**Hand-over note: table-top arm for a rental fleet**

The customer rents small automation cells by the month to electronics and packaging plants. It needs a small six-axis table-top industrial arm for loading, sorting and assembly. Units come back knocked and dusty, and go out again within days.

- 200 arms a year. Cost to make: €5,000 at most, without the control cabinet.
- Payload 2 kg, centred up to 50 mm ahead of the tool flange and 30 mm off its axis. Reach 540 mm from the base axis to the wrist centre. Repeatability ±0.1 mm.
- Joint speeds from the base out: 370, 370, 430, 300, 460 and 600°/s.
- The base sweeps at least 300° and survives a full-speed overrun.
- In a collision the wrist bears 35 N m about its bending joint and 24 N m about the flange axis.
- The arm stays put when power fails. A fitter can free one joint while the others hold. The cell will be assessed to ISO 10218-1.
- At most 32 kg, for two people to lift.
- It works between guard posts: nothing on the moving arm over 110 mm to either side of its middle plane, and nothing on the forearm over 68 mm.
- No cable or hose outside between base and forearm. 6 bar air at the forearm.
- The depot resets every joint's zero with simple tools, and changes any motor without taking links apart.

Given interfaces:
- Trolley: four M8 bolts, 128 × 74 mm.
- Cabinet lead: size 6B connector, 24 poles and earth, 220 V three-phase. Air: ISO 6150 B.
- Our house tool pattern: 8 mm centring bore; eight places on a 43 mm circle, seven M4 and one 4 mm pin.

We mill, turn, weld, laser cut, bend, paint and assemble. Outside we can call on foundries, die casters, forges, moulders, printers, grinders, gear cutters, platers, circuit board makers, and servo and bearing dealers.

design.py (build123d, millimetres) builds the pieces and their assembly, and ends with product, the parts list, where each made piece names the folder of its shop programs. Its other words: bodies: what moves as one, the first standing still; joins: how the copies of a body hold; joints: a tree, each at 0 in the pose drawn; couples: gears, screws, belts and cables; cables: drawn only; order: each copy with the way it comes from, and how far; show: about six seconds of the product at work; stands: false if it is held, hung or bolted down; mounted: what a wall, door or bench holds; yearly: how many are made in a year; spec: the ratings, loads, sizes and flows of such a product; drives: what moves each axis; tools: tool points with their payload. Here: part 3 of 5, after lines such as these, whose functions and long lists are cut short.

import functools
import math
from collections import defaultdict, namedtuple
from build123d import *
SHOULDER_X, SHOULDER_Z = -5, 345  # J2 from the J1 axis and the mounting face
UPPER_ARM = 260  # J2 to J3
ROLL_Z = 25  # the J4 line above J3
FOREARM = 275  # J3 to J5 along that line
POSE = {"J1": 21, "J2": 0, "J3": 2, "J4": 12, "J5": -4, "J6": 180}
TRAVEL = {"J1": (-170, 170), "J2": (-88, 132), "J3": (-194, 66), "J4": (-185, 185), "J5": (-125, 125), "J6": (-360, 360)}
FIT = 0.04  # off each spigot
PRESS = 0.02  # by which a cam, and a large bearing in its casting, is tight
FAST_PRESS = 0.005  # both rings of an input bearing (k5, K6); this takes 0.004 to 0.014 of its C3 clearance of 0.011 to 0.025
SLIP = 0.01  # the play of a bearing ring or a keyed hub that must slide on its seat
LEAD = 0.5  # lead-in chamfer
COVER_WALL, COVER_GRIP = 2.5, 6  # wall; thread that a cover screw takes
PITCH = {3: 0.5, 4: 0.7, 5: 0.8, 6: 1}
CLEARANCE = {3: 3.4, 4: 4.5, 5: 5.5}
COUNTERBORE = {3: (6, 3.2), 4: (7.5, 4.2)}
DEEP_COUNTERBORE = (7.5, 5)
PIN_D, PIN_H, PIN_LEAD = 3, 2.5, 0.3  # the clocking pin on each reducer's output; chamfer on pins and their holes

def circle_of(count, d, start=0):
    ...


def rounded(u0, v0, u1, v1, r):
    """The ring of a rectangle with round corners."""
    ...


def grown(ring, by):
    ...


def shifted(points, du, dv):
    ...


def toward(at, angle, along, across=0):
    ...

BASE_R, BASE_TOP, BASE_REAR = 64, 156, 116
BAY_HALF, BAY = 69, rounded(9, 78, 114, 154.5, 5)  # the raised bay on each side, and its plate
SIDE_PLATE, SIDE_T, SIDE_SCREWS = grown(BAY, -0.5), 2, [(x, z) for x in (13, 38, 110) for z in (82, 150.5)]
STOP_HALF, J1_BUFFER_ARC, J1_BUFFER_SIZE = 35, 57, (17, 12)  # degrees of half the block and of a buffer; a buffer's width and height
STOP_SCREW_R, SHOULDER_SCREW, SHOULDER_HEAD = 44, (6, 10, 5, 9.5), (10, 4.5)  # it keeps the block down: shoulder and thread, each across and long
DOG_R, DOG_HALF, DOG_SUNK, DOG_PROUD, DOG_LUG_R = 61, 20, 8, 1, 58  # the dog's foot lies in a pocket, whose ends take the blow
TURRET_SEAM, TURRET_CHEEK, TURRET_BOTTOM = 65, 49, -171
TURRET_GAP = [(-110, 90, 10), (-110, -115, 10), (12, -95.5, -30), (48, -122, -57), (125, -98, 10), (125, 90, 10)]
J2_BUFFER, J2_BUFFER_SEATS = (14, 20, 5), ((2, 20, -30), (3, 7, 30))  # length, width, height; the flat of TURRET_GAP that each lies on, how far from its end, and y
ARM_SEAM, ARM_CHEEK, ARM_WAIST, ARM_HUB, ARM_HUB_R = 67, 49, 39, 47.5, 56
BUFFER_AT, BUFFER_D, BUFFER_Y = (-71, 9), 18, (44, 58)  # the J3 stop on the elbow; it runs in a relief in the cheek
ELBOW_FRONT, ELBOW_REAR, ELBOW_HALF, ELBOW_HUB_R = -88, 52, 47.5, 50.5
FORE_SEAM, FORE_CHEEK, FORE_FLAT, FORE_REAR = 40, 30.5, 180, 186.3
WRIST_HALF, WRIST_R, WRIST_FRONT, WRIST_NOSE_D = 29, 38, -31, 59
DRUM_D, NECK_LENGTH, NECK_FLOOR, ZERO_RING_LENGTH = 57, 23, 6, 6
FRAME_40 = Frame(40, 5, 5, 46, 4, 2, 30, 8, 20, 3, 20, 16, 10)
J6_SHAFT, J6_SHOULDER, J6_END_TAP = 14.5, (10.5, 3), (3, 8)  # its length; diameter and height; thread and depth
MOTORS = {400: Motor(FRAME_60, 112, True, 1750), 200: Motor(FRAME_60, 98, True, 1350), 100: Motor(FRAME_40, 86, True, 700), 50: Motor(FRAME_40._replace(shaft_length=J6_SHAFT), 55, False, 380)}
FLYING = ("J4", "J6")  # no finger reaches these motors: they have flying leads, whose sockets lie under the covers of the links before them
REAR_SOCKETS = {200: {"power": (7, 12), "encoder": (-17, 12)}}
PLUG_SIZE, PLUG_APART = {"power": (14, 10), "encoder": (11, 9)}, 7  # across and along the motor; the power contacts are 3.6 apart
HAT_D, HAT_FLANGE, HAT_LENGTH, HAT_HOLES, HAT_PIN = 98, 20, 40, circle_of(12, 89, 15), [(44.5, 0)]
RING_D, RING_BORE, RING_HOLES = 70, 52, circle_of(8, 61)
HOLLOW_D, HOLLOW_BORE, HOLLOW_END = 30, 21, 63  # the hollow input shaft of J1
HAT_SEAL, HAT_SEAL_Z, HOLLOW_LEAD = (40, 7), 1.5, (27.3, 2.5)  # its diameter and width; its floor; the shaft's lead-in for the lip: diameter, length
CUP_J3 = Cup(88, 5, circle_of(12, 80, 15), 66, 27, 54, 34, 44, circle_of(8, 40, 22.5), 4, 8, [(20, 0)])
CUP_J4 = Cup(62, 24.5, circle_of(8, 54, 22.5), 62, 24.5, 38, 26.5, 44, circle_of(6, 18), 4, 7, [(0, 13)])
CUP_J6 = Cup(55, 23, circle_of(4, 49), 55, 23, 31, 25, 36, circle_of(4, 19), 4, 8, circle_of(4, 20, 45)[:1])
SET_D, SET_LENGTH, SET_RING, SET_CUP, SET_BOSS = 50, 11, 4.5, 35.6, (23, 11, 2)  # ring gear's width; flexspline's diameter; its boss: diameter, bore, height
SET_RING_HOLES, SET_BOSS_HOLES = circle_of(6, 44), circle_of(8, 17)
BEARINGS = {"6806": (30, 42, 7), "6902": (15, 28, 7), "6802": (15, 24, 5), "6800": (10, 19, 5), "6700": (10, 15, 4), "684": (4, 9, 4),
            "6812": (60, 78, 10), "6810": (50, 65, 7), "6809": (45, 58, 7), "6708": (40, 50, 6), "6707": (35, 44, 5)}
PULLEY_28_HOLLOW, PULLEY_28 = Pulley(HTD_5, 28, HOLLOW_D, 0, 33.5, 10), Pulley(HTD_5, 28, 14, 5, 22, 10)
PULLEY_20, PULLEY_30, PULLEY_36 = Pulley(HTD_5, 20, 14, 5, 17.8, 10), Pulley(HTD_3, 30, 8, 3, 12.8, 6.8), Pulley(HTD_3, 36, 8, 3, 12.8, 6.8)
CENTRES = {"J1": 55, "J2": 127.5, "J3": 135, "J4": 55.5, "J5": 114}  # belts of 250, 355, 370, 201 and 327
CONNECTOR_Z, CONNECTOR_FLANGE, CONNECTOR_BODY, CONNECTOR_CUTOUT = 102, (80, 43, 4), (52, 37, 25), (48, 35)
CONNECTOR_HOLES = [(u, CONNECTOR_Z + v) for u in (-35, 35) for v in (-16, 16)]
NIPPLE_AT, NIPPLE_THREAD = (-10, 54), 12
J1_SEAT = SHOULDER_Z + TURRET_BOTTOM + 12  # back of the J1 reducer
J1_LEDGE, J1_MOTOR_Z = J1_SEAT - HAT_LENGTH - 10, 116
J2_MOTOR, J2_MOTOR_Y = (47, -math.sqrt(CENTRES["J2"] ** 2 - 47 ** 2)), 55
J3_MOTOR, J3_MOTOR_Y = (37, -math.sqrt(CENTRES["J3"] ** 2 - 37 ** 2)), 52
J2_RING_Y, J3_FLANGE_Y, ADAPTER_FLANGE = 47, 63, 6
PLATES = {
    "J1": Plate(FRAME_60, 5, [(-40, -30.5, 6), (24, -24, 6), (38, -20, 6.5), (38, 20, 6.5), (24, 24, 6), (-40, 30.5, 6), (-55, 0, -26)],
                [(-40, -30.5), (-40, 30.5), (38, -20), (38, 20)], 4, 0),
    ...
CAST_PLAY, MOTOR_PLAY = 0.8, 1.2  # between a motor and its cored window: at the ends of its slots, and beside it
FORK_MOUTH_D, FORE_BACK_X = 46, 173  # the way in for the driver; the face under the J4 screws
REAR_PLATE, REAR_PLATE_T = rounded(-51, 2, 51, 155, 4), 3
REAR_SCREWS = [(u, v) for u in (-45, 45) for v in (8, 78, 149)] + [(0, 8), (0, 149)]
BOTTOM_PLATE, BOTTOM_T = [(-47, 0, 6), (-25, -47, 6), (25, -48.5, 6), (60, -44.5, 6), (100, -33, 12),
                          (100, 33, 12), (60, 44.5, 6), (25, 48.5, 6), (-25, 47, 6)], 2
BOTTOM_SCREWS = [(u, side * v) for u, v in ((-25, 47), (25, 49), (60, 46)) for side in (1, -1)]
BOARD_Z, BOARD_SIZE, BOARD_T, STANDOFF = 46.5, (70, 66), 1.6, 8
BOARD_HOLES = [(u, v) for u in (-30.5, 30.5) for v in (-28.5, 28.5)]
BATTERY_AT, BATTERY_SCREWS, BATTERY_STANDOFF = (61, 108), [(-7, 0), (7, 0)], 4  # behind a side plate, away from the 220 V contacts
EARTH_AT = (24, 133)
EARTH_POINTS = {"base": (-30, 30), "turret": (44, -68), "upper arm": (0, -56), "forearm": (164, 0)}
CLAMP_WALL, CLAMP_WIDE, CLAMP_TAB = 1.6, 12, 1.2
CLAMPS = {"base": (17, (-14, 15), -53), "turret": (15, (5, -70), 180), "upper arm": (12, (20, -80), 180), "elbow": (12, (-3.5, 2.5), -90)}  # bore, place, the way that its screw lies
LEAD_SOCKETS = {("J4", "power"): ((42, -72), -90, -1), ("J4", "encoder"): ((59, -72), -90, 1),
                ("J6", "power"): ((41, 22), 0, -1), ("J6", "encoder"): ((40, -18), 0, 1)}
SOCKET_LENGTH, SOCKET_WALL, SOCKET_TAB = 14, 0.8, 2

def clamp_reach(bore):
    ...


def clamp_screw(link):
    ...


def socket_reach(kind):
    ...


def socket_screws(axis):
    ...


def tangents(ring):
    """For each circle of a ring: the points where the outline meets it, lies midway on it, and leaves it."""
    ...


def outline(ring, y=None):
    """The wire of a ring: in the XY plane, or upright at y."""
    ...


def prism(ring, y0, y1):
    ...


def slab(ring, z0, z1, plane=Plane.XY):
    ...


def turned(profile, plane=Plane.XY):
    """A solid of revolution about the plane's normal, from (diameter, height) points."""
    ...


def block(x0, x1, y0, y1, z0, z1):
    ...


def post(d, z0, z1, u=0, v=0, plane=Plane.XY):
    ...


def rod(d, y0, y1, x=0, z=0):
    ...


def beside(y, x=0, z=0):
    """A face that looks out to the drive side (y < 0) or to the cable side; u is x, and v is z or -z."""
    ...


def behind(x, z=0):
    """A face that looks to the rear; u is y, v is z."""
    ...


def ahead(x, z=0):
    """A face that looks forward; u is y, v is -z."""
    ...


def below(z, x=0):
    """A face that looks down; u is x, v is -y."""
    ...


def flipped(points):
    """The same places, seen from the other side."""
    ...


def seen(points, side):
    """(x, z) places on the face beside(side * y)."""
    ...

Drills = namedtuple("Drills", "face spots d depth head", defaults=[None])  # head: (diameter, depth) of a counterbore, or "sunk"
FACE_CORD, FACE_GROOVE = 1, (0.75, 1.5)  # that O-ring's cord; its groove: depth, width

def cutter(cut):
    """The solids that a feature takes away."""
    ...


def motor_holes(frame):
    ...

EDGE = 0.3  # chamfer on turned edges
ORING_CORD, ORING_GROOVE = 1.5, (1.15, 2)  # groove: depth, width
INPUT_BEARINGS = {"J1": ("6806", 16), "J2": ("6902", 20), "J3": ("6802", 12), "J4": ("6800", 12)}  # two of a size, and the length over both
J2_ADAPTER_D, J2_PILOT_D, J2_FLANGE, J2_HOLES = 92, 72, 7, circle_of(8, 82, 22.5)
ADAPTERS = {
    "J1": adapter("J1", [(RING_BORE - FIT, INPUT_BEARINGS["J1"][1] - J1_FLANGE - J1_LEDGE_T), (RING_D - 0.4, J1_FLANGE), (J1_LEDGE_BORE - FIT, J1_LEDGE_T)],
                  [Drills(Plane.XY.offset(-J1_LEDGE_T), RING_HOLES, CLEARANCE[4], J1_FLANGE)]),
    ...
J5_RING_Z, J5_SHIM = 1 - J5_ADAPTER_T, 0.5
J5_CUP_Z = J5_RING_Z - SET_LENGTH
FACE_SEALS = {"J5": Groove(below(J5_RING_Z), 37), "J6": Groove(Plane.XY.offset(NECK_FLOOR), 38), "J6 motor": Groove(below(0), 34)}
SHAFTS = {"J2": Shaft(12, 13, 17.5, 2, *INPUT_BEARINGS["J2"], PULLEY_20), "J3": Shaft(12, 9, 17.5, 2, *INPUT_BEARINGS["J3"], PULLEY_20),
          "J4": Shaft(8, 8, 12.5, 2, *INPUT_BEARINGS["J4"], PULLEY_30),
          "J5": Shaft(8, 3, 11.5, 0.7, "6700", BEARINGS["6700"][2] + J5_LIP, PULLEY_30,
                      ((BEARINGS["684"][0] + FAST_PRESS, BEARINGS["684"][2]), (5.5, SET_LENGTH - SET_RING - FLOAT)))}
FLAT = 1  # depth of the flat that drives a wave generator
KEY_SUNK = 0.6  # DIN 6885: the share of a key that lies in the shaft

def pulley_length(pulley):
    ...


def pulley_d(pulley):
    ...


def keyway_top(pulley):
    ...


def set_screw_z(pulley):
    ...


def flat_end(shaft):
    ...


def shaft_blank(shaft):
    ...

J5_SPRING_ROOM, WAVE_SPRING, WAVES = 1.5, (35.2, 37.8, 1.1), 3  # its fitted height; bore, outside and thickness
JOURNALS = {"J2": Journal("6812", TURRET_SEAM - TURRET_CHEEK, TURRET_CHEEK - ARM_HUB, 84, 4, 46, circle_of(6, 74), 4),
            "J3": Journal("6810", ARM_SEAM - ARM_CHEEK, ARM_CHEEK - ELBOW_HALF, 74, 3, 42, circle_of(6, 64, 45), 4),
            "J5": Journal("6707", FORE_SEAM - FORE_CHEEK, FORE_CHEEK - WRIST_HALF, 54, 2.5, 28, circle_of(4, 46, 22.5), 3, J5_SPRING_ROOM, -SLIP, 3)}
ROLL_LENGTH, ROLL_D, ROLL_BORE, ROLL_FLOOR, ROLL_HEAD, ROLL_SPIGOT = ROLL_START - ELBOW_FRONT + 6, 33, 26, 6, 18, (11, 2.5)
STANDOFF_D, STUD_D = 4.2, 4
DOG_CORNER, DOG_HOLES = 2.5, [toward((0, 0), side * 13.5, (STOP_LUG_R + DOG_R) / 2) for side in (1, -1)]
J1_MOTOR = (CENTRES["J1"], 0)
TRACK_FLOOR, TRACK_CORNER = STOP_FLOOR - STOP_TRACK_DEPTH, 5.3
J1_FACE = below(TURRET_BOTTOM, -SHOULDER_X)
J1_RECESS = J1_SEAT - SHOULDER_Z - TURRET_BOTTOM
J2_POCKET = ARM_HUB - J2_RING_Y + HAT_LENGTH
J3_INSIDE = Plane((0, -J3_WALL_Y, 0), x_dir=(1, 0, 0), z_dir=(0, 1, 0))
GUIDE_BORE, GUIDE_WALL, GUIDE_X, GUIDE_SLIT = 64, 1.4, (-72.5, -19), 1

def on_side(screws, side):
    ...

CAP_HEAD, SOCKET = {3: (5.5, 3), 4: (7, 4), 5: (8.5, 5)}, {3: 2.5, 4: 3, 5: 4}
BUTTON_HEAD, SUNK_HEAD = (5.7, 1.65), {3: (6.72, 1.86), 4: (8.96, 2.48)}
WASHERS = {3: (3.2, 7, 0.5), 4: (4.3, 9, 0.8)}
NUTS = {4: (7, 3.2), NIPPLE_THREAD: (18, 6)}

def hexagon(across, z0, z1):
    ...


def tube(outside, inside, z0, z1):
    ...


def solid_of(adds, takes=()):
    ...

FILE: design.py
def shank(d, length):
    return [(0, -length), (0.77 * d, -length), (d, 0.12 * d - length)]


@functools.cache
def cap_screw(d, length):
    across, high = CAP_HEAD[d]
    return solid_of(turned([*shank(d, length), (d, 0), (across, 0), (across, 0.9 * high), (0.9 * across, high), (0, high)]),
                    [hexagon(SOCKET[d], 0.45 * high, high)])


@functools.cache
def button_screw(length):
    across, high = BUTTON_HEAD
    return solid_of(turned([*shank(3, length), (3, 0), (across, 0), (across, 0.25), (5.2, 0.66), (2.4, high), (0, high)]), [hexagon(2, 0.66, high)])


@functools.cache
def sunk_screw(d, length):
    across, high = SUNK_HEAD[d]
    return solid_of(turned([*shank(d, length), (d, -high), (across, 0), (0, 0)]), [hexagon(SOCKET[d] - 0.5, -0.7 * high, 0)])


PAD_SCREW = {3: 10, 4: 12}  # the screws of the motor plates


@functools.cache
def washer_screw(d):
    """A cap screw with a captive washer, which bears on z = 0."""
    _, outside, t = WASHERS[d]
    return solid_of([Pos(0, 0, t) * cap_screw(d, PAD_SCREW[d]), post(outside, 0, t)])


@functools.cache
def set_screw(d, length):
    return solid_of(turned([*shank(d, length), (d, 0), (0, 0)]), [hexagon(d / 2, -0.39 * length, 0)])


@functools.cache
def washer(d):
    bore, outside, t = WASHERS[d]
    return solid_of(tube(outside, bore, 0, t))


def nut(d):
    across, high = NUTS[d]
    corner = 0.16 * across
    return solid_of(hexagon(across, 0, high) & turned([(d, 0), (across, 0), (across + 2 * corner, 0.8 * corner),
                                                       (across + 2 * corner, high - 0.8 * corner), (across, high), (d, high)]))


DOWEL, STUD_LENGTH, TOOTHED_WASHER = 8, 12, (4.3, 8, 0.8)


@functools.cache
def dowel():
    d, length = PIN_D, DOWEL
    return solid_of(turned([(0, 0), (d - 2 * PIN_LEAD, 0), (d, PIN_LEAD), (d, length - PIN_LEAD), (d - 2 * PIN_LEAD, length), (0, length)]))


def shoulder_screw():
    """Its shoulder bears on z = 0."""
    (d, long, thread, length), (across, high) = SHOULDER_SCREW, SHOULDER_HEAD
    top = long + high
    return solid_of(turned([*shank(thread, length), (thread, 0), (d, 0), (d, long), (across, long), (across, top - 0.5), (across - 1, top), (0, top)]),
                    [hexagon(3, top - 2.5, top)])


@functools.cache
def standoff(length):
    return solid_of(tube(STANDOFF_D, 3, 0, length))


@functools.cache
def clinch_stud():
    return solid_of(turned([(0, 0), (STUD_D, 0), (STUD_D, STUD_LENGTH - 0.5), (STUD_D - 0.9, STUD_LENGTH), (0, STUD_LENGTH)]))


@functools.cache
def toothed_washer():
    """As it lies when it is screwed down; its teeth are left out"""
    bore, outside, t = TOOTHED_WASHER
    return solid_of(tube(outside, bore, 0, t))


def wave_spring():
    """Its crests stand 0.2 into the ring that it presses."""
    bore, outside, t = WAVE_SPRING
    rise, count = (J5_SPRING_ROOM + 0.2 - t) / 2, 8 * WAVES
    rims = [Edge.make_spline([Vector(u, v, z + rise * (1 - math.cos(math.tau * WAVES * k / count))) for k, (u, v) in enumerate(circle_of(count, d))],
                             periodic=True, parameters=list(range(count + 1))) for d, z in ((bore, 0), (bore, t), (outside, t), (outside, 0))]
    return solid_of(Solid(Shell([Face.make_surface_from_curves(a, b) for a, b in zip(rims, rims[1:] + rims[:1])])).fix())


SHIM_BORE = 46


def bearing_shim():
    return solid_of(tube(SET_D - 0.2, SHIM_BORE, 0, J5_SHIM))


def key_at(size, length, bore, z):
    """DIN 6885 A, lying in a shaft on its +x side."""
    return slab([(0, z - (length - size) / 2, size / 2), (0, z + (length - size) / 2, size / 2)],
                bore / 2 - KEY_SUNK * size, bore / 2 + (1 - KEY_SUNK) * size, behind(0))


@functools.cache
def shaft_key(pulley):
    return solid_of(key_at(pulley.key, 2 * pulley.key, pulley.bore, pulley_length(pulley) / 2))


@functools.cache
def bearing_ring(name, outer):
    """The row of balls is drawn as a bead on the inner ring, which runs in the outer ring's groove."""
    bore, outside, width = BEARINGS[name]
    split, ball = round(bore + 0.32 * (outside - bore), 1), round(0.1 * (outside - bore), 1)
    balls = Pos(0, 0, width / 2) * Solid.make_torus(split / 2, ball + 0.1 * outer)
    if outer:
        return solid_of(turned([(split + 0.5, 0), (outside - 0.6, 0), (outside, 0.3), (outside, width - 0.3), (outside - 0.6, width), (split + 0.5, width)]), [balls])
    return solid_of([tube(split, bore, 0, width), balls])


def oring_size(name):
    """Bore and cord."""
    return (FACE_SEALS[name].bore, FACE_CORD) if name in FACE_SEALS else (math.floor(ADAPTERS[name].grooves[0][0] * 2) / 2, ORING_CORD)


def oring(name):
    bore, cord = oring_size(name)
    with BuildPart() as ring:
        Torus((bore + cord) / 2, cord / 2)
    return ring.part


# Lip seal and cap have a steel case under a thin coat of rubber; it is drawn as part of them
SEAL_TIGHT, SEAL_WALL = 0.2, 1.5  # by which they are tight on the diameters of seat and shaft; their wall


def hat_seal(blank=False):
    """A lip seal, or a blank cap, with its back at z = 0 and its open side to the grease."""
    (outside, width), neck = HAT_SEAL, HOLLOW_D + 1
    d, inside, back = outside + SEAL_TIGHT, outside - 2 * SEAL_WALL, neck + 2 * SEAL_WALL
    case = [(d - 2 * LEAD, 0), (d, LEAD), (d, width), (inside, width), (inside, SEAL_WALL)]
    lip = [(back, SEAL_WALL), (back, width - 1), (neck, width - 1), (HOLLOW_D - SEAL_TIGHT, width - 1.5), (neck, width / 2), (neck, 0)]
    return solid_of(turned(case + ([(0, SEAL_WALL), (0, 0)] if blank else lip)))


# ================================================================ Motors
RUN = 0.1  # play between the fixed and the turning parts of a unit
SOCKET_DEPTH, PLUG_HIGH = 8, 12
GLAND = (6, 1.5)  # where a flying lead leaves its motor: diameter, height


def motor_case(frame, z0, z1):
    """A length of the square frame, with its corners relieved for the screws."""
    half, relief = frame.side / 2, CAP_HEAD[frame.screw][0] / 2 + 0.6
    corners = [slab([(u, v, relief), (2 * u, 2 * v, 4 * relief)], z0, z1) for u, v in circle_of(4, frame.circle, 45)]
    return slab(rounded(-half, -half, half, half, frame.corner), z0, z1) - corners


def stator_length(motor):
    return motor.length - motor.frame.encoder - motor.braked * motor.frame.brake


def rotor_core(motor, play=0):
    return post(motor.frame.side / 2 + 2 * play, 4 - stator_length(motor) - play, play - motor.frame.flange - 1)


@functools.cache
def motor_stator(watts):
    motor = MOTORS[watts]
    frame, half = motor.frame, motor.frame.side / 2
    return solid_of([slab(rounded(-half, -half, half, half, frame.corner), -frame.flange, 0),
                     motor_case(frame, -stator_length(motor), -frame.flange),
                     turned([(0, 0), (frame.spigot - FIT, 0), (frame.spigot - FIT, 2.5 - LEAD), (frame.spigot - 2 * LEAD, 2.5), (0, 2.5)])],
                    [rotor_core(motor, RUN), post(frame.shaft + RUN, -motor.length, 3),
                     *[post(J6_SHOULDER[0] + 2 * RUN, -RUN, 3)] * (watts == AXES["J6"].watts),
                     *(post(CLEARANCE[frame.screw], -frame.flange, 0, *spot) for spot in motor_holes(frame))])


@functools.cache
def motor_rotor(watts):
    motor = MOTORS[watts]
    frame, end = motor.frame, motor.frame.shaft_length
    shaft = turned([(0, frame.encoder - motor.length - 4), (frame.shaft, frame.encoder - motor.length - 4),
                    (frame.shaft, end - LEAD), (frame.shaft - 2 * LEAD, end), (0, end)])
    if watts == AXES["J6"].watts:
        (d, high), (thread, depth) = J6_SHOULDER, J6_END_TAP
        return solid_of([shaft, rotor_core(motor), post(d, 0, high), key_at(frame.key, 3 * frame.key, frame.shaft, (high + end) / 2)], [post(thread, end - depth, end)])
    return solid_of([shaft, rotor_core(motor), key_at(frame.key, 4 * frame.key, frame.shaft, end - 2 - 2 * frame.key)])


@functools.cache
def motor_brake(watts):
    motor = MOTORS[watts]
    frame, top = motor.frame, -stator_length(motor)
    return solid_of(motor_case(frame, top - frame.brake, top), [post(frame.shaft + RUN, -motor.length, 0)])

def lead_place(watts, kind, flying):
    """A socket, or the gland of a flying lead, on the rear face or the cut-back side of the encoder; z looks out of it."""
    motor = MOTORS[watts]
    if watts in REAR_SOCKETS:
        return Pos(*REAR_SOCKETS[watts][kind], -motor.length) * OVER
    frame, (back, apart) = motor.frame, (3.5, 3.5) if flying else (9, PLUG_APART)
    return behind(frame.side / 2 - frame.step, frame.encoder - motor.length - back).location * Pos(apart * (1 if kind == "power" else -1), 0)


def plug_nose(kind, tight=0):
    """The key is a corner cut off."""
    u, v = (size / 2 - 1.2 + tight for size in PLUG_SIZE[kind])
    return Solid.extrude(Face(Wire.make_polygon([(-u, -v, 0), (u, -v, 0), (u, v - 1.5, 0), (u - 1.5, v, 0), (-u, v, 0)])), (0, 0, -SOCKET_DEPTH))


@functools.cache
def motor_encoder(watts, flying=False):
    motor = MOTORS[watts]
    frame, top = motor.frame, motor.frame.encoder - motor.length
    cap = motor_case(frame, -motor.length, top) - block(frame.side / 2 - frame.step, frame.side, -frame.side, frame.side, -motor.length, top)
    glands = [lead_place(watts, kind, True) * post(GLAND[0], 0, GLAND[1]) for kind in PLUG_SIZE if flying]
    sockets = [lead_place(watts, kind, False) * plug_nose(kind) for kind in PLUG_SIZE if not flying]
    return solid_of([cap, *glands], [post(frame.shaft + RUN, top - 4.5, top), *sockets])


@functools.cache
def motor_plug(kind):
    u, v = (size / 2 for size in PLUG_SIZE[kind])
    return solid_of([slab(rounded(-u, -v, u, v, 1.5), 0, PLUG_HIGH), plug_nose(kind, PRESS)])


def socket_lift(kind):
    return PLUG_SIZE[kind][1] / 2 + SOCKET_WALL


@functools.cache
def lead_socket(kind):
    """On the end of a flying lead: z looks out of its mouth, and its tab lies on the -y side."""
    u, v, screw = PLUG_SIZE[kind][0] / 2 + SOCKET_WALL, socket_lift(kind), -LEAD_SOCKETS[FLYING[0], kind][2] * socket_reach(kind)
    tab = prism([(screw, -SOCKET_LENGTH / 3, 3.2), (0, -SOCKET_LENGTH / 3, 4)], -v, SOCKET_TAB - v)
    return solid_of([slab(rounded(-u, -v, u, v, 1.5), -SOCKET_LENGTH, 0), tab], [plug_nose(kind), rod(CLEARANCE[3], -v, v, screw, -SOCKET_LENGTH / 3)])


# ================================================================ Reducers
FLEXSPLINE, HAT_CAM, HAT_TAPS = 1, 23, 9  # wall of the toothed cup; where the cam begins; depth of the ring gear's threads


def pins(spots, z):
    d, tip = PIN_D - 0.02, z - PIN_H
    return [Pos(*spot) * turned([(0, tip), (d - 2 * PIN_LEAD, tip), (d, tip + PIN_LEAD), (d, z), (0, z)]) for spot in spots]


@functools.cache
def hat_output():
    """The flexspline hat with the outer ring of the crossed roller bearing."""
    d, bore, cup = HAT_D - FIT, RING_D + RUN, RING_BORE - 2 * RUN
    seat, mouth = HAT_SEAL[0], HAT_SEAL_Z + HAT_SEAL[1] + LEAD
    profile = [(HOLLOW_D + 2 * RUN, 0), (d - 1, 0), (d, 0.5), (d, HAT_FLANGE), (bore, HAT_FLANGE),
               (bore, 16), (bore + 8, 12), (bore, 8), (bore, 4), (cup, 4), (cup, HAT_CAM + 10),
               (cup - 2 * FLEXSPLINE, HAT_CAM + 10), (cup - 2 * FLEXSPLINE, 4), (seat + 5, 4), (seat + 5, mouth),
               (seat + 2 * LEAD, mouth), (seat, mouth - LEAD), (seat, HAT_SEAL_Z), (HOLLOW_D + 2 * RUN, HAT_SEAL_Z)]
    return solid_of([turned(profile), *pins(HAT_PIN, 0)], [post(CLEARANCE[3], 0, HAT_FLANGE, *spot) for spot in HAT_HOLES])


@functools.cache
def hat_ring():
    """The ring gear with the inner ring of the crossed roller bearing."""
    d = RING_D - FIT
    profile = [(RING_BORE, 4 + RUN), (d, 4 + RUN), (d, 8), (d + 8, 12), (d, 16), (d, HAT_LENGTH - 0.5),
               (d - 1, HAT_LENGTH), (RING_BORE + 1, HAT_LENGTH), (RING_BORE, HAT_LENGTH - 0.5)]
    return solid_of(turned(profile), [post(4, HAT_LENGTH - HAT_TAPS, HAT_LENGTH, *spot) for spot in RING_HOLES])


def cam(bore, z0, z1):
    return post(bore - 4 * RUN - 2 * FLEXSPLINE, z0, z1)


def flatted_bore(shaft, z0, z1):
    return post(shaft.cam, z0, z1) - block(shaft.cam / 2 - FLAT + 0.01, shaft.cam, -shaft.cam, shaft.cam, z0, z1)


J1_PULLEY = HAT_LENGTH + 10  # from the back of the reducer


def j1_wave_generator():
    """Its hollow shaft has a collar and a k5 seat for the two input bearings."""
    seat, collar, end = HOLLOW_D + FAST_PRESS, J1_PULLEY - INPUT_BEARINGS["J1"][1], HOLLOW_D - 0.02
    shaft = turned([(HOLLOW_BORE, 0.5), (HOLLOW_LEAD[0], 0.5), (HOLLOW_D, 0.5 + HOLLOW_LEAD[1]),
                    (HOLLOW_D, HAT_CAM), (PULLEY_28_HOLLOW.hub_d, HAT_CAM), (PULLEY_28_HOLLOW.hub_d, collar), (seat, collar),
                    (seat, J1_PULLEY - 0.2), (end, J1_PULLEY), (end, HOLLOW_END - LEAD), (end - 2 * LEAD, HOLLOW_END), (HOLLOW_BORE, HOLLOW_END)])
    flat = block(-HOLLOW_D, HOLLOW_D, HOLLOW_D / 2 - FLAT, HOLLOW_D, J1_PULLEY + 2, HOLLOW_END)
    return solid_of([shaft, cam(RING_BORE, HAT_CAM, HAT_CAM + 10)], [post(HOLLOW_BORE, 0, HOLLOW_END), flat])


def j2_wave_generator():
    top = HAT_CAM + SHAFTS["J2"].cam_length - 1
    return solid_of([cam(RING_BORE, HAT_CAM, HAT_CAM + 10), post(20, HAT_CAM, top)], [flatted_bore(SHAFTS["J2"], HAT_CAM, top)])


CUPS = {"J3": CUP_J3, "J4": CUP_J4, "J6": CUP_J6}
CUP_RIM = {"J3": -7, "J4": -7, "J6": -2}  # where the toothed cup ends
J6_HEADS, J6_CAM, J6_HUB_D = 4.5, 7, 16  # depth of the pockets for its screws' heads; width of its cam; the cam's hub


def cup_floor(cup):
    return cup.out_depth + 1.5 - cup.length


def cup_housing(axis):
    """The ring gear with the outer ring of the crossed roller bearing."""
    cup = CUPS[axis]
    d, body, end, floor = cup.d - FIT, cup.body - FIT, -cup.body_length, cup_floor(cup) + math.copysign(RUN, cup.out + 4 - cup.recess)
    profile = [(cup.recess, -0.5), (cup.recess + 1, 0), (d - 0.6, 0), (d, -0.3), *[(d, -cup.flange), (body, -cup.flange)] * (body < d),
               (body, end + 0.5), (body - 1, end), (cup.out + RUN, end), (cup.out + RUN, end + 0.6), (cup.out + 4 + RUN, end + 0.6),
               (cup.out + 4 + RUN, floor), (cup.recess, floor)]
    heads = [slab([(u, v, 3), (1.2 * u, 1.2 * v, 3)], end, end + J6_HEADS) for u, v in cup.holes if axis == "J6"]
    return solid_of(turned(profile), [*cutter(Drills(Plane.XY, cup.holes, CLEARANCE[3], cup.flange)), *heads])


def cup_output(axis):
    """The flexspline cup with the inner ring of the crossed roller bearing."""
    cup = CUPS[axis]
    d, wall, collar, floor = cup.out - FIT, cup.recess - 2 * RUN, 0.6 + RUN - cup.body_length, cup_floor(cup)
    profile = [(0, -cup.length), (d - 0.6, -cup.length), (d, 0.3 - cup.length), (d, collar), (d + 4, collar),
               (d + 4, floor), (wall, floor), (wall, CUP_RIM[axis]), (wall - 2 * FLEXSPLINE, CUP_RIM[axis]),
               (wall - 2 * FLEXSPLINE, floor + FLEXSPLINE), (0, floor + FLEXSPLINE)]
    pilot = [post(ROLL_SPIGOT[0], -cup.length, ROLL_SPIGOT[1] + 0.5 - cup.length)] if axis == "J4" else []
    return solid_of([turned(profile), *pins(cup.pin, -cup.length)],
                    [*pilot, *(post(cup.out_screw, -cup.length, cup.out_depth - cup.length, *spot) for spot in cup.out_holes)])


def cup_wave_generator(axis):
    cup = CUPS[axis]
    if axis == "J6":  # its hub is a keyed slip fit on the motor's shaft, and stands on the shoulder
        z0, z1 = CUP_RIM[axis] - J6_CAM, NECK_FLOOR - J6_SHOULDER[1]
        return solid_of([cam(cup.recess, z0, CUP_RIM[axis]), post(J6_HUB_D, z0, z1)],
                        [turned([(0, z0), (FRAME_40.shaft + SLIP, z0), (FRAME_40.shaft + SLIP, z1 - EDGE), (FRAME_40.shaft + 2 * EDGE, z1), (0, z1)]),
                         block(0, keyway_top(PULLEY_30), -FRAME_40.key / 2, FRAME_40.key / 2, z0, z1)])
    z0, z1 = shaft_blank(SHAFTS[axis]).z0 + ADAPTER_FLANGE, flat_end(SHAFTS[axis]) + ADAPTER_FLANGE
    return solid_of(cam(cup.recess, z0, z1), [flatted_bore(SHAFTS[axis], z0, z1)])


SET_RIM, SET_TEETH = J5_RING_Z - 0.4, J5_RING_Z - SET_RING  # where the teeth of the J5 gear set begin and end


def set_ring():
    return solid_of(tube(SET_D - FIT, SET_CUP + 2 * RUN, SET_TEETH, J5_RING_Z), [post(3, SET_TEETH, J5_RING_Z, *spot) for spot in SET_RING_HOLES])


def set_flexspline():
    (boss, bore, high), inside, floor = SET_BOSS, SET_CUP - 2 * FLEXSPLINE, J5_CUP_Z + FLEXSPLINE
    profile = [(bore, J5_CUP_Z), (SET_CUP, J5_CUP_Z), (SET_CUP, SET_RIM), (inside, SET_RIM), (inside, floor), (boss, floor), (boss, J5_CUP_Z + high), (bore, J5_CUP_Z + high)]
    return solid_of(turned(profile), [post(CLEARANCE[3], J5_CUP_Z, SET_RIM, *spot) for spot in SET_BOSS_HOLES])


def set_wave_generator():
    """Dished for the shaft's collar and bearing."""
    shaft = SHAFTS["J5"]
    return solid_of(cam(SET_CUP + 2 * RUN, SET_TEETH, SET_RIM), [post(BEARINGS[shaft.bearing][1] + 1.5, flat_end(shaft), SET_RIM), flatted_bore(shaft, SET_TEETH, SET_RIM)])


def tapped(spots, d, z0, z1):
    return [{"male": False, "d": d, "pitch": PITCH[d], "from": [u, v, z0], "to": [u, v, z1]} for u, v in spots]


# ================================================================ Belts
DRIVEN = {"J1": PULLEY_28_HOLLOW, "J2": PULLEY_20, "J3": PULLEY_20, "J4": PULLEY_30, "J5": PULLEY_30}
DRIVING = {**DRIVEN, "J1": PULLEY_28, "J5": PULLEY_36}


def belt(axis):
    """From the driven pulley along +x, about its middle plane. The teeth are drawn on the free spans."""
    tooth, ring = DRIVEN[axis].tooth, [(0, 0, pulley_d(DRIVEN[axis]) / 2), (CENTRES[axis], 0, pulley_d(DRIVING[axis]) / 2)]
    clear, ((a, _, b), (c, _, e)) = math.sqrt(2 * ring[1][2] * tooth.depth) + tooth.groove, tangents(ring)
    count = int((math.dist(b, c) - 2 * clear) / tooth.pitch) + 1
    teeth = [(start + end) / 2 + (end - start).normalized() * tooth.pitch * (k - (count - 1) / 2)
             for start, end in ((Vector(b), Vector(c)), (Vector(e), Vector(a))) for k in range(count)]
    with BuildPart() as part:
        with BuildSketch():
            add(Face(outline(grown(ring, tooth.back))))
            add(Face(outline(ring)), mode=Mode.SUBTRACT)
            with Locations(*teeth):
                Circle(min(0.47 * tooth.groove, tooth.back - 0.2))
        extrude(amount=tooth.width / 2, both=True)
    return part.part


def belt_name(axis):
    tooth, teeth = DRIVEN[axis].tooth, (DRIVEN[axis].teeth + DRIVING[axis].teeth) / 2
    return f"toothed belt HTD {2 * CENTRES[axis] + teeth * tooth.pitch:.0f}-{tooth.pitch}M-{tooth.width}"


# ================================================================ Fittings
LEVER_PIVOT, LEVER_HALF, LEVER_T = (-5, 19), 29, 1.5  # v and height on the housing
LEVER_CHEEK = [(19, -5, 6), (31, -7, -4), (40, -1, 6), (37, 23, -4), (30, 29, 2), (25, 29, 2), (19, 22, -4)]
INSERT_SIZE, CONTACTS = (44, 27), [(3.8 * (u - 1.5), 3.8 * (v - 2.5)) for u in range(4) for v in range(6)]
LEVER_SIDE = Plane((0, 0, 0), x_dir=(0, 0, 1), z_dir=(-1, 0, 0))


def centred(long, wide, r):
    return rounded(-long / 2, -wide / 2, long / 2, wide / 2, r)


def lever_pivot():
    return post(5, -LEVER_HALF - LEVER_T - 1, LEVER_HALF + LEVER_T + 1, *LEVER_PIVOT[::-1], LEVER_SIDE)


def connector_housing():
    (long, wide, t), (u, v, high) = CONNECTOR_FLANGE, CONNECTOR_BODY
    return solid_of([slab(centred(long, wide, 4), 0, t), slab(centred(u, v, 5), t, high), lever_pivot()],
                    [slab(centred(*INSERT_SIZE, 2), 0, high), slab(centred(u - 4, v - 4, 3), high - 8, high),
                     *(post(CLEARANCE[3], 0, t, *spot) for spot in shifted(CONNECTOR_HOLES, 0, -CONNECTOR_Z))])


def connector_insert():
    high = CONNECTOR_BODY[2]
    return solid_of([slab(centred(*INSERT_SIZE, 2), -REAR_PLATE_T - 1, high - 3), slab(centred(26, 26, 6), high - 3, high + 14)],
                    [post(2.2, high + 6, high + 14, *spot) for spot in CONTACTS])


def connector_lever():
    out = LEVER_HALF + LEVER_T
    cheeks = [slab(LEVER_CHEEK, side * LEVER_HALF, side * out, LEVER_SIDE) for side in (1, -1)]
    grip = slab([(29, 30, 1.2), (37, 32, 1.2)], -13, 13, LEVER_SIDE)
    return solid_of([*cheeks, slab(rounded(23.5, 28.5, 31.5, 31, 1), -out, out, LEVER_SIDE), grip], [lever_pivot(), post(3, -out, out, 27, 2, LEVER_SIDE)])


NIPPLE_TAIL = 15


def air_nipple():
    """ISO 6150 B plug with a push-in end for a 4 tube."""
    profile = [(4, -NIPPLE_TAIL), (9, -NIPPLE_TAIL), (9, -11), (NIPPLE_THREAD, -11), (NIPPLE_THREAD, 0),
               (11, 0), (11, 23), (8, 25), (8, 27), (11, 29), (11, 31), (8, 34), (4, 34)]
    return solid_of([turned(profile), hexagon(17, 0, 7) - post(6, 0, 7)])


AIR_DROP, AIR_REACH, AIR_THREAD = 7, 12, 6


def air_elbow():
    return solid_of([post(5, 0, AIR_THREAD), hexagon(8, -3, 0), post(8, -AIR_DROP - 4, -3), post(7.8, 0, AIR_REACH, 0, -AIR_DROP, behind(0))],
                    [post(2, -AIR_DROP, AIR_THREAD), post(4, 0.5, AIR_REACH, 0, -AIR_DROP, behind(0))])


BUFFER_SEAT, MOUTH_PLUG = 9, (54.5, 59)


def buffer():
    high = BUFFER_Y[1] - BUFFER_Y[0]
    return solid_of(turned([(CLEARANCE[5], 0), (BUFFER_D, 0), (BUFFER_D, high - 1), (BUFFER_D - 2, high),
                            (9, high), (9, BUFFER_SEAT), (CLEARANCE[5], BUFFER_SEAT)]))


@functools.cache
def j2_buffer():
    long, wide, high = J2_BUFFER
    return solid_of(prism([(0.1 - long / 2, 0.1, 0.1), (long / 2 - 0.1, 0.1, 0.1), (long / 2 - 2, high - 1, 1), (2 - long / 2, high - 1, 1)], -wide / 2, wide / 2))


def buffer_seat(flat, back, y):
    """A face on the turret's saddle, so far from the end of one of its flats."""
    arcs = tangents(TURRET_GAP)
    (x0, z0), (x1, z1) = arcs[flat - 1][2], arcs[flat][0]
    along = Vector(x1 - x0, 0, z1 - z0).normalized()
    return Plane(Vector(x1, y, z1) - along * back, x_dir=along, z_dir=(-along.Z, 0, along.X))


def clamp_lift(link):
    return CLAMPS[link][0] / 2 + CLAMP_WALL


def harness_clamp(link):
    """A rubber-lined P-clip round the y axis, with its screw on +x."""
    bore, lift = CLAMPS[link][0], clamp_lift(link)
    tab = slab(rounded(0, -CLAMP_WIDE / 2 + 1, clamp_reach(bore) + 4.5, CLAMP_WIDE / 2 - 1, 3), 0, CLAMP_TAB)
    return solid_of([rod(2 * lift - 0.1, -CLAMP_WIDE / 2, CLAMP_WIDE / 2, 0, lift), tab],
                    [rod(bore, -CLAMP_WIDE, CLAMP_WIDE, 0, lift), post(CLEARANCE[4], 0, CLAMP_TAB, clamp_reach(bore))])


GROMMET_BORE, GROMMET_FLANGE, GROMMET_DEPTH = 12, (28, 2), 6.5


def grommet():
    """It grips the wrist's leads where they leave the J4 shaft."""
    d, (flange, t) = ROLL_BORE + 0.6, GROMMET_FLANGE
    return solid_of(turned([(GROMMET_BORE, 1 - GROMMET_DEPTH), (GROMMET_BORE + 2, -GROMMET_DEPTH), (d - 2, -GROMMET_DEPTH), (d, 1 - GROMMET_DEPTH),
                            (d, 0), (flange, 0), (flange, t), (GROMMET_BORE + 2, t), (GROMMET_BORE, t - 1)]))


def fork_plug():
    high, d = MOUTH_PLUG[1] - MOUTH_PLUG[0], FORK_MOUTH_D + 2 * CAST_PLAY  # it still grips in the widest cored hole
    return solid_of(turned([(0, high), (d, high), (d, 1.5), (FORK_MOUTH_D - 1, 0), (FORK_MOUTH_D - 5, 0), (FORK_MOUTH_D - 5, high - 2), (0, high - 2)]))


CELL_SIZE, CELL_HIGH, HOLDER_FLOOR = (14.5, 25), 14.5, 3  # 1/2 AA


def battery_cell():
    return solid_of(post(CELL_SIZE[0], -CELL_SIZE[1] / 2, CELL_SIZE[1] / 2, 0, CELL_HIGH, behind(0)))


def battery_holder():
    d, long = CELL_SIZE
    return solid_of(slab(centred(long + 8, d + 2.5, 1), 0, CELL_HIGH + 1.5),
                    [battery_cell(), block(-long / 2, long / 2, -4, 4, HOLDER_FLOOR, CELL_HIGH),
                     *(post(CLEARANCE[3], 0, HOLDER_FLOOR, *spot) for spot in BATTERY_SCREWS)])


LUG_T, LUG_REACH, LUG_BARREL = 0.8, 14, 3.6


@functools.cache
def earth_lug():
    return solid_of([slab([(0, 0, 4), (-8, 0, 2)], 0, LUG_T), post(LUG_BARREL, -LUG_REACH, -7, 0, LUG_BARREL / 2, behind(0))], [post(4.3, 0, LUG_T)])


# ================================================================ Where the links stand
TURRET = Rot(0, 0, POSE["J1"]) * Pos(SHOULDER_X, 0, SHOULDER_Z)
ARM = TURRET * Rot(0, -POSE["J2"], 0) * Pos(0, 0, UPPER_ARM)
ELBOW = ARM * Rot(0, -POSE["J3"], 0)
FORE = ELBOW * Pos(-FOREARM, 0, ROLL_Z) * Rot(POSE["J4"], 0, 0)
WRIST = FORE * Rot(0, -POSE["J5"], 0)
TOOL = WRIST * Rot(POSE["J6"], 0, 0)
LINKS = {"base": Location(), "turret": TURRET, "upper arm": ARM, "elbow": ELBOW, "forearm": FORE, "wrist": WRIST, "flange": TOOL}

# Each axis: the link that carries it, the link that it moves, its line in the first, motor, ratio, N m rated and peak, degrees a second
# The ratio is the reducer's; the J5 belt is 36 to 30, the others 1 to 1. The torques lie within the reducers' ratings;
Drive = namedtuple("Drive", "on moves line watts ratio rated peak speed")
AXES = {"J1": Drive("base", "turret", Plane.XY.offset(J1_SEAT), 400, 80, 34, 74, 370),
        "J2": Drive("turret", "upper arm", Plane.XZ, 400, 100, 52, 107, 370),
        "J3": Drive("upper arm", "elbow", Plane.XZ, 200, 80, 22, 43, 430),
        "J4": Drive("elbow", "forearm", behind(0, ROLL_Z), 100, 80, 7.8, 23, 300),
        "J5": Drive("forearm", "wrist", Plane.XZ, 100, 100, 5.4, 18, 460),
        "J6": Drive("wrist", "flange", behind(WRIST_FRONT - NECK_FLOOR), 50, 50, 3.7, 12, 600)}

PLACES, BODIES = defaultdict(list), {link: [] for link in LINKS}
JOINS, JOINTS, COUPLES, DRIVES, SOCKETS, GLANDS, LUGS = [], [], [], [], {}, {}, {}
OVER = Rot(180, 0, 0)


def on(link, face=Plane.XY):
    return LINKS[link] * face.location


def point(place, *local):
    return [round(c, 3) for c in (place * Pos(*local)).position]


def way(place, *local):
    return [round(c, 6) for c in (place * Pos(*local)).position - place.position]


def stand(name, body, place):
    """Stands one more copy of a piece in the robot, and gives its name."""
    PLACES[name].append(place)
    BODIES.setdefault(body, []).append(f"{name}-{len(PLACES[name])}")
    return BODIES[body][-1]


def bring(copies, place, travel):
    """The step that brings copies in along z of a place: from above it, or from below if travel is negative."""
    return {"put": copies, "from": way(place, 0, 0, math.copysign(1, travel)), "travel": abs(travel)}


def put(name, body, place, travel=40, into=None, by="press"):
    copy = stand(name, body, place)
    if into:
        JOINS.append([copy, into, by])
    return bring([copy], place, travel)


def first(name, body, place):
    return {"put": [stand(name, body, place)]}


def last(name):
    return f"{name}-{len(PLACES[name])}"


def group(name, steps, place, travel):
    return [{"group": name, "steps": steps}, bring([f"@{name}"], place, travel)]


def fasten(name, body, face, spots, seat=0, travel=40):
    """Screws or washers that bear at a height above a face."""
    return bring([stand(name, body, face * Pos(u, v, seat)) for u, v, *_ in spots], face, travel)


def fit_bearing(size, place, outer_body, housing, inner_body, shaft, travel=30):
    """housing and shaft: the copies in and on which its rings are pressed; None where a ring slides."""
    rings = [stand(f"Bearing {size} outer ring", outer_body, place), stand(f"Bearing {size} inner ring", inner_body, place)]
    JOINS.extend([ring, seat, "press"] for ring, seat in zip(rings, (housing, shaft)) if seat)
    return bring(rings, place, travel)


def hinge(name, link, body, place):
    JOINTS.append({"name": name, "type": "hinge", "on": link, "moves": body, "at": point(place, 0, 0, 0), "axis": way(place, 0, 0, 1)})


for axis, drive in AXES.items():
    hinge(axis, drive.on, drive.moves, on(drive.on, drive.line))
    JOINTS[-1]["range"] = [end - POSE[axis] for end in TRAVEL[axis]]


# ================================================================ Drive trains
PULLEY_NAMES = {PULLEY_28_HOLLOW: "Hollow shaft pulley", PULLEY_28: "Pulley 28", PULLEY_20: "Pulley 20", PULLEY_30: "Pulley 30", PULLEY_36: "Pulley 36"}


def fit_pulley(pulley, body, place, travel=30, flat=0):
    d, length = pulley.tooth.set_screw
    screw = place * beside(pulley.bore / 2 - flat + length, 0, set_screw_z(pulley)).location
    return [put(PULLEY_NAMES[pulley], body, place, travel), put(f"Set screw M{d}x{length}", body, screw, 20)]


def fit_reducer(axis, fixed, turning, cam_place, travel):
    """The step brings ring gear and flexspline; the cam follows on its shaft."""
    drive = AXES[axis]
    body = f"{axis} input" if axis in DRIVEN else f"{axis} rotor"
    parts = [stand(f"{axis} ring gear", drive.on, fixed), stand(f"{axis} flexspline", drive.moves, turning), stand(f"{axis} wave generator", body, cam_place)]
    hinge(body, drive.on, body, on(drive.on, drive.line))
    COUPLES.append({"follows": body, "drive": axis, "ratio": -drive.ratio, "between": [parts[2], parts[1]], "unit": True})
    return bring(parts[:2], fixed, travel)


def fit_cam(axis, face, travel):
    return bring([f"{axis} wave generator-1"], face, travel)


def fit_adapter(axis, face, shaft):
    """The adapter with its two bearings, their spacer and its seal."""
    link, body, (size, pair) = AXES[axis].on, f"{axis} input", INPUT_BEARINGS[axis]
    (_, groove, width), wide = ADAPTERS[axis].grooves[0], BEARINGS[size][2]
    return [first(f"{axis} adapter", link, face), fit_bearing(size, face * Pos(0, 0, -pair), link, f"{axis} adapter-1", body, shaft, -30),
            put(f"{axis} spacer", body, face * Pos(0, 0, wide - pair)), fit_bearing(size, face * Pos(0, 0, -wide), link, f"{axis} adapter-1", body, shaft),
            put(f"{axis} O-ring", link, face * Pos(0, 0, groove + width / 2), -40)]


def fit_face_seal(name, link, place):
    """place: that of the piece with the groove, in which grease holds the ring until the joint is closed."""
    return put(f"{name} O-ring", link, place * FACE_SEALS[name].face.offset(FACE_CORD / 2 - FACE_GROOVE[0]).location)


def fit_input_shaft(axis, face):
    """The cam is pressed on while the shaft's bare outer end stands on the anvil."""
    body, pulley = f"{axis} input", SHAFTS[axis].pulley
    JOINS.append([f"{axis} wave generator-1", f"{axis} input shaft-1", "press"])
    return [put(f"{axis} input shaft", body, face, -60), fit_cam(axis, face, -30),
            bring([stand(f"Key {pulley.key}", body, face)], face * behind(0).location, 20), *fit_pulley(pulley, body, face)]


def fit_input(axis, face, travel):
    """Built up on the bench; the greased cam then slides into the flexspline, with no force on the reducer."""
    return group(f"{axis} input", [*fit_adapter(axis, face, f"{axis} input shaft-1"), *fit_input_shaft(axis, face)], face, travel)


def fit_plug(axis, kind, link, place, socket, out):
    """The plug comes along y of its socket, from the side out, or straight if out is 0, and is pushed home."""
    SOCKETS[axis, kind] = link, place
    # A plug is held by its own latch
    step = put(f"{kind.title()} plug", link, place, 60, socket)
    return {"put": step["put"], "path": [way(place, 0, 0, SOCKET_DEPTH + 0.5), way(place, 0, 60 * out, 0)]} if out else step


def fit_motor(axis, face, turn):
    """The motor comes from behind its plate and gets its screws. Gives those steps, and those that plug it in once it is in its link."""
    drive, place, flying = AXES[axis], face * Rot(0, 0, turn), axis in FLYING
    motor, name, body = MOTORS[drive.watts], f"Motor {drive.watts} W", f"{axis} rotor"
    parts = [stand(f"{name} stator", drive.on, place), stand(f"{name} rotor", body, place),
             *(stand(f"{name} {part}", drive.on, place) for part in ("encoder" + " with leads" * (flying and motor.braked), "brake")[:1 + motor.braked])]
    screw = f"Screw M{motor.frame.screw}x{motor.frame.flange + 5}"
    steps = [bring(parts, place, -40), fasten(screw, drive.on, place * OVER, flipped(motor_holes(motor.frame)), motor.frame.flange, motor.length + 10)]
    DRIVES.append({"joint": axis, "by": parts[:2], "rated": drive.rated, "peak": drive.peak, "speed": drive.speed, "brake": motor.braked})
    if flying:
        GLANDS.update({(axis, kind): place * lead_place(drive.watts, kind, True) for kind in PLUG_SIZE})
        return steps, fit_sockets(axis)
    return steps, [fit_plug(axis, kind, drive.on, place * lead_place(drive.watts, kind, False), parts[2], 0 if drive.watts in REAR_SOCKETS else -1) for kind in PLUG_SIZE]


def fit_belt_drive(axis, driven, face, turn, travel):
    """The motor on its slotted plate, and the belt. driven: the place of the pulley that is there already."""
    link, plate, pulley = AXES[axis].on, PLATES[axis], DRIVING[axis]
    wheel, middle = last(PULLEY_NAMES[DRIVEN[axis]]), driven * Pos(0, 0, set_screw_z(pulley))
    high = (face.inverse() * middle).position.Z
    side = math.copysign(1, travel)  # the side of the plate that its screws come from; the two pulleys face opposite ways
    seat = face * Rot(0, 0, turn) * Pos(0, 0, high + side * set_screw_z(pulley)) * Rot(90 + 90 * side, 0, 0)
    steps, plugs = fit_motor(axis, face, turn)
    steps = [first(f"{axis} motor plate", link, face), *steps, *fit_pulley(pulley, f"{axis} rotor", seat, -40 * side)]
    hinge(f"{axis} rotor", link, f"{axis} rotor", face)
    along = Vector(point(face, 0, 0, high)) - middle.position
    loop = stand(f"{axis} belt", link, Plane(middle.position, x_dir=along, z_dir=way(face, 0, 0, 1)).location)
    COUPLES.append({"follows": f"{axis} rotor", "drive": f"{axis} input", "between": [last(PULLEY_NAMES[pulley]), wheel], "belt": loop})
    seat, slots = (face * Pos(0, 0, plate.t), plate.slots) if travel > 0 else (face * OVER, flipped(plate.slots))
    motor, screws = group(f"{axis} motor", steps, face, travel), fasten(f"Washer screw M{plate.screw}", link, seat, slots, 0, abs(travel))
    if axis == "J1":  # the belt goes on the hollow pulley first, and the motor's pulley rises into it
        return [bring([loop], face, travel), *motor, screws, *plugs]
    # The belt is hooked over one pulley's flange and slid on the other while the motor is slack
    return [*motor, {"put": [loop], "in_place": "threaded"}, screws, *plugs]


def fit_idle_bearing(axis, face, casting):
    size, drive = JOURNALS[axis].bearing, AXES[axis]
    return fit_bearing(size, face * Pos(0, 0, -BEARINGS[size][2]), drive.moves, casting, drive.on, f"{axis} journal-1" if JOURNALS[axis].tight > 0 else None)


def fit_journal(axis, seam, length):
    journal, link = JOURNALS[axis], AXES[axis].on
    face = on(link, beside(seam))
    steps = [first(f"{axis} journal", link, face), put(f"{axis} liner", link, face, 50, f"{axis} journal-1", "snap")]
    if journal.tight < 0:
        steps.append(put("Wave spring", link, face * Pos(0, 0, journal.play - journal.cheek - journal.gap) * OVER, 20))
    return [*group(f"{axis} journal", steps, face, 60), fasten(f"Screw M{journal.screw}x{length}", link, face, journal.holes, journal.flange)]


def fit_clamp(link, seam):
    _, at, angle = CLAMPS[link]
    return [put(f"{link.capitalize()} clamp", link, on(link, beside(seam, *at)) * Rot(0, 0, -angle)),
            put("Screw M4x8", link, on(link, beside(seam + CLAMP_TAB, *clamp_screw(link))))]


def fit_lugs(name, link, face, turns, travel=40):
    """A toothed washer that bites the metal, and a ring lug for each wire; gives the steps and the face on top of them."""
    LUGS[name] = [(link, face * Pos(0, 0, TOOTHED_WASHER[2] + k * LUG_T) * Rot(0, 0, turn)) for k, turn in enumerate(turns)]
    steps = [put("Toothed washer", link, face, travel), *(put("Earth lug", link, place, travel) for _, place in LUGS[name])]
    return steps, face * Pos(0, 0, TOOTHED_WASHER[2] + len(turns) * LUG_T)


def fit_earth(link, face, turns, travel=40):
    steps, top = fit_lugs(link, link, face * Pos(*flipped([EARTH_POINTS[link]])[0]), turns, travel)
    return [*steps, put("Screw M4x8", link, top, travel)]


def fit_sockets(axis):
    """The sockets of a motor's flying leads, with the plugs of the harness."""
    steps, (link, seam) = [], {"J4": ("upper arm", ARM_SEAM), "J6": ("forearm", FORE_SEAM)}[axis]
    for kind in PLUG_SIZE:
        (x, z), angle, _ = LEAD_SOCKETS[axis, kind]
        c, s = toward((0, 0), angle, 1)
        place = on(link, Plane((x, seam + socket_lift(kind), z), x_dir=(s, 0, -c), z_dir=(c, 0, s)))
        steps += [bring([stand(f"{kind.title()} socket", link, place)], on(link, beside(seam)), 30), fit_plug(axis, kind, link, place, last(f"{kind.title()} socket"), 1)]
    return [*steps, fasten("Screw M3x8", link, on(link, beside(seam)), flipped(socket_screws(axis)), SOCKET_TAB)]


def cover_screws(link, face, screws):
    return bring([stand(f"Screw M3x{length}", link, face * Pos(u, v, length - COVER_GRIP)) for u, v, length in screws], face, 60)


def fit_covers(link, name, seam, screws):
    steps = []
    for side, kind in ((-1, "belt"), (1, "cable")):
        face = on(link, beside(side * seam))
        steps += [bring([stand(f"{name} {kind} cover", link, LINKS[link])], face, 60), cover_screws(link, face, on_side(screws, side))]
    return steps


# ================================================================ Order of assembly, from the base out
# Screws into metal go in with thread locker. Those of the ABS covers, which it would crack, have a nylon patch and get 0.2 N m.
ORDER = [first("Base", "base", Location())]

# J1: the stop goes into its track, each buffer bonded at its far end. The reducer hangs under the turret. Its hollow cam shaft is
# pressed into the adapter's bearings on the bench, with the anvil under their inner rings, and then slides into the flexspline.
# Reducer and adapter slip into the base, and the ring gear is screwed to the ledge through the adapter's flange
hat, ring, j1_input = on("turret", J1_FACE.offset(-J1_RECESS)), on("base", below(J1_SEAT)), on("base", below(J1_SEAT)) * Rot(0, 0, -90)
ledge, track, dog = on("base", below(J1_LEDGE)), Pos(0, 0, TRACK_FLOOR) * Rot(0, 0, 180), on("turret", J1_FACE)
ORDER += [put("J1 stop block", "base", track), put("Shoulder screw", "base", track * Pos(STOP_SCREW_R, 0)),
          *(put("J1 buffer", "base", track * Rot(0, 0, side * (STOP_HALF + J1_BUFFER_ARC / 2)), 40, "Base-1", "glue") for side in (1, -1))]
ORDER += group("turret", [first("Turret", "turret", TURRET), put("Cable sleeve", "turret", hat * OVER, -100),
                          *(put("J2 buffer", "turret", on("turret", buffer_seat(*seat)), 20, "Turret-1", "glue") for seat in J2_BUFFER_SEATS),
                          fit_reducer("J1", ring, hat, j1_input, 100), fasten("Screw M3x25", "turret", hat, HAT_HOLES, HAT_FLANGE, 80),
                          put("J1 lip seal", "turret", hat * Pos(0, 0, HAT_SEAL_Z), 80, "J1 flexspline-1"),
                          put("J1 stop dog", "turret", dog, 80), fasten("Screw M4x12", "turret", dog, DOG_HOLES, DOG_PROUD - COUNTERBORE[4][1], 80),
                          *group("J1 input", [*fit_adapter("J1", ledge, "J1 wave generator-1"), fit_cam("J1", ledge, -60)], ledge, 80)], Location(), 80)
j1_pulley = j1_input * Pos(0, 0, J1_PULLEY)

ORDER += [fasten("Screw M4x12", "base", ledge, RING_HOLES, -COUNTERBORE[4][1], 170), *fit_earth("base", ledge, (165, -90), 150),
          *fit_pulley(PULLEY_28_HOLLOW, "J1 input", j1_pulley, 150, FLAT),
          *fit_belt_drive("J1", j1_pulley, Pos(*J1_MOTOR, J1_MOTOR_Z), 180, -160)]

# The rear plate with connector, air inlet, board and earth stud
outside, inside = on("base", behind(BASE_REAR + REAR_PLATE_T)), on("base", behind(BASE_REAR)) * Rot(0, 180, 0)
CONNECTOR, NIPPLE = outside * Pos(0, CONNECTOR_Z), outside * Pos(*NIPPLE_AT)
BOARD, STUD = inside * Pos(0, BOARD_Z, STANDOFF - REAR_PLATE_T), inside * Pos(-EARTH_AT[0], EARTH_AT[1])
lugs, top = fit_lugs("stud", "base", STUD, (180, 135, 90))
steps = [first("Rear plate", "base", on("base", behind(BASE_REAR))), fasten("Standoff", "base", BOARD, BOARD_HOLES, -STANDOFF, -20),
         put("Earth stud", "base", STUD * Pos(0, 0, -REAR_PLATE_T), -20, "Rear plate-1"),
         bring([stand(f"Connector {part}", "base", CONNECTOR) for part in ("housing", "insert", "lever")], CONNECTOR, 30),
         fasten("Screw M3x8", "base", outside, CONNECTOR_HOLES, CONNECTOR_FLANGE[2], 60),
         put("Air nipple", "base", NIPPLE), put("Nipple nut", "base", inside * Pos(-NIPPLE_AT[0], NIPPLE_AT[1])),
         put("Encoder board", "base", BOARD), fasten("Screw M3x6", "base", BOARD, BOARD_HOLES, BOARD_T),
         *lugs, put("Washer M4", "base", top), put("Earth nut", "base", top * Pos(0, 0, WASHERS[4][2]))]
JOINS += [[copy, "Rear plate-1", "press"] for copy in steps[1]["put"]]
ORDER += [*group("rear plate", steps, outside, 50), fasten("Screw M3x8", "base", outside, REAR_SCREWS)]

# The bottom plate with the harness's first clamp; the side plates, of which the far one carries the battery
floor, (_, at, angle) = on("base", below(BOTTOM_T + 0.2)), CLAMPS["base"]
steps = [first("Bottom plate", "base", floor), put("Clamp stud", "base", Pos(*clamp_screw("base"), 0.2), -20, "Bottom plate-1"),
         put("Base clamp", "base", Pos(*at, BOTTOM_T + 0.2) * Rot(0, 0, angle)), put("Clamp nut", "base", Pos(*clamp_screw("base"), BOTTOM_T + 0.2 + CLAMP_TAB))]
ORDER += [*group("bottom plate", steps, floor, 40), fasten("Sunk screw M3x8", "base", floor, BOTTOM_SCREWS, BOTTOM_T)]
lid = on("base", Plane.XZ.offset(-BAY_HALF - SIDE_T))
HOLDER = lid * Pos(*BATTERY_AT, BATTERY_STANDOFF)
steps = [first("Battery plate", "base", lid), fasten("Short standoff", "base", HOLDER, BATTERY_SCREWS, -BATTERY_STANDOFF, -20),
         put("Battery holder", "base", HOLDER), fasten("Button screw M3x6", "base", HOLDER, BATTERY_SCREWS, HOLDER_FLOOR),
         put("Battery", "base", HOLDER, 40, "Battery holder-1", "clamp")]
JOINS += [[copy, "Battery plate-1", "press"] for copy in steps[1]["put"]]
ORDER += [*group("battery plate", steps, lid, -40), put("Side plate", "base", on("base", Plane.XZ.offset(BAY_HALF))),
          *(fasten("Button screw M3x6", "base", on("base", beside(side * BAY_HALF)), seen(SIDE_SCREWS, side), SIDE_T) for side in (-1, 1))]

# J2: the reducer lies in the upper arm's hub, which is lowered between the cheeks
hat, ring, cheek = on("upper arm", beside(J2_POCKET - ARM_HUB, 0, -UPPER_ARM)), on("turret", beside(J2_POCKET - ARM_HUB)), on("turret", beside(-TURRET_SEAM))
ORDER += group("upper arm", [first("Upper arm", "upper arm", ARM), fit_reducer("J2", ring, hat, ring, 60),
                             fasten("Screw M3x25", "upper arm", hat, HAT_HOLES, HAT_FLANGE, 60),
                             put("J2 sealing cap", "upper arm", hat * Pos(0, 0, HAT_SEAL_Z), 60, "J2 flexspline-1"),
                             fit_idle_bearing("J2", on("upper arm", beside(ARM_HUB, 0, -UPPER_ARM)), "Upper arm-1")], ARM, 140)
ORDER += [*fit_input("J2", cheek, 60), fasten("Screw M4x20", "turret", cheek, RING_HOLES, -DEEP_COUNTERBORE[1]),
          fasten("Screw M4x10", "turret", cheek, J2_HOLES, -COUNTERBORE[4][1]),
          *fit_belt_drive("J2", cheek, on("turret", beside(-J2_MOTOR_Y, *J2_MOTOR)), 180, 140),
          *fit_journal("J2", TURRET_SEAM, 16), *fit_clamp("turret", TURRET_SEAM), *fit_earth("turret", on("turret", beside(TURRET_SEAM)), (-45, 45))]

# J3: the reducer goes through the cheek into the elbow, whose screws are reached through the idle bearing
front, pad = on("elbow", ahead(ELBOW_FRONT, ROLL_Z)), on("elbow", beside(BUFFER_Y[0], *BUFFER_AT))
steps = [first("Elbow", "elbow", ELBOW), fit_idle_bearing("J3", on("elbow", beside(ELBOW_HALF)), "Elbow-1"),
         fit_bearing("6809", front * Pos(0, 0, -BEARINGS["6809"][2]), "elbow", "Elbow-1", "forearm", "J4 shaft-1")]
cup = on("upper arm", beside(-J3_FLANGE_Y))
cheek = cup * Pos(0, 0, ADAPTER_FLANGE)
ORDER += [*group("elbow", steps, ARM, 140), fit_reducer("J3", cup, on("elbow", beside(-J3_FLANGE_Y)), cup, 60),
          fasten("Screw M4x10", "elbow", on("elbow", J3_INSIDE), flipped(CUP_J3.out_holes), -COUNTERBORE[4][1], 110),
          *fit_input("J3", cheek, 60), fasten("Screw M3x16", "upper arm", cheek, CUP_J3.holes, -COUNTERBORE[3][1]),
          *fit_belt_drive("J3", cheek, on("upper arm", beside(-J3_MOTOR_Y, *J3_MOTOR)), -90, 140),
          *fit_journal("J3", ARM_SEAM, 16), *fit_clamp("upper arm", ARM_SEAM), *fit_earth("upper arm", on("upper arm", beside(ARM_SEAM)), (-90, 45)),
          put("J3 buffer", "elbow", pad), fasten("Screw M5x16", "elbow", pad, [(0, 0)], BUFFER_SEAT)]

# The guide goes curled through the front bearing and springs open; the elbow's clamp comes through the J3 journal and holds it
(_, at, angle), foot = CLAMPS["elbow"], on("elbow", J3_INSIDE.offset(GUIDE_WALL))
ORDER += [bring([stand("J4 guide", "elbow", ELBOW)], front, 100), put("Elbow clamp", "elbow", foot * Pos(*flipped([at])[0]) * Rot(0, 0, -angle), 110),
          fasten("Screw M4x10", "elbow", foot, flipped([clamp_screw("elbow")]), CLAMP_TAB, 110)]
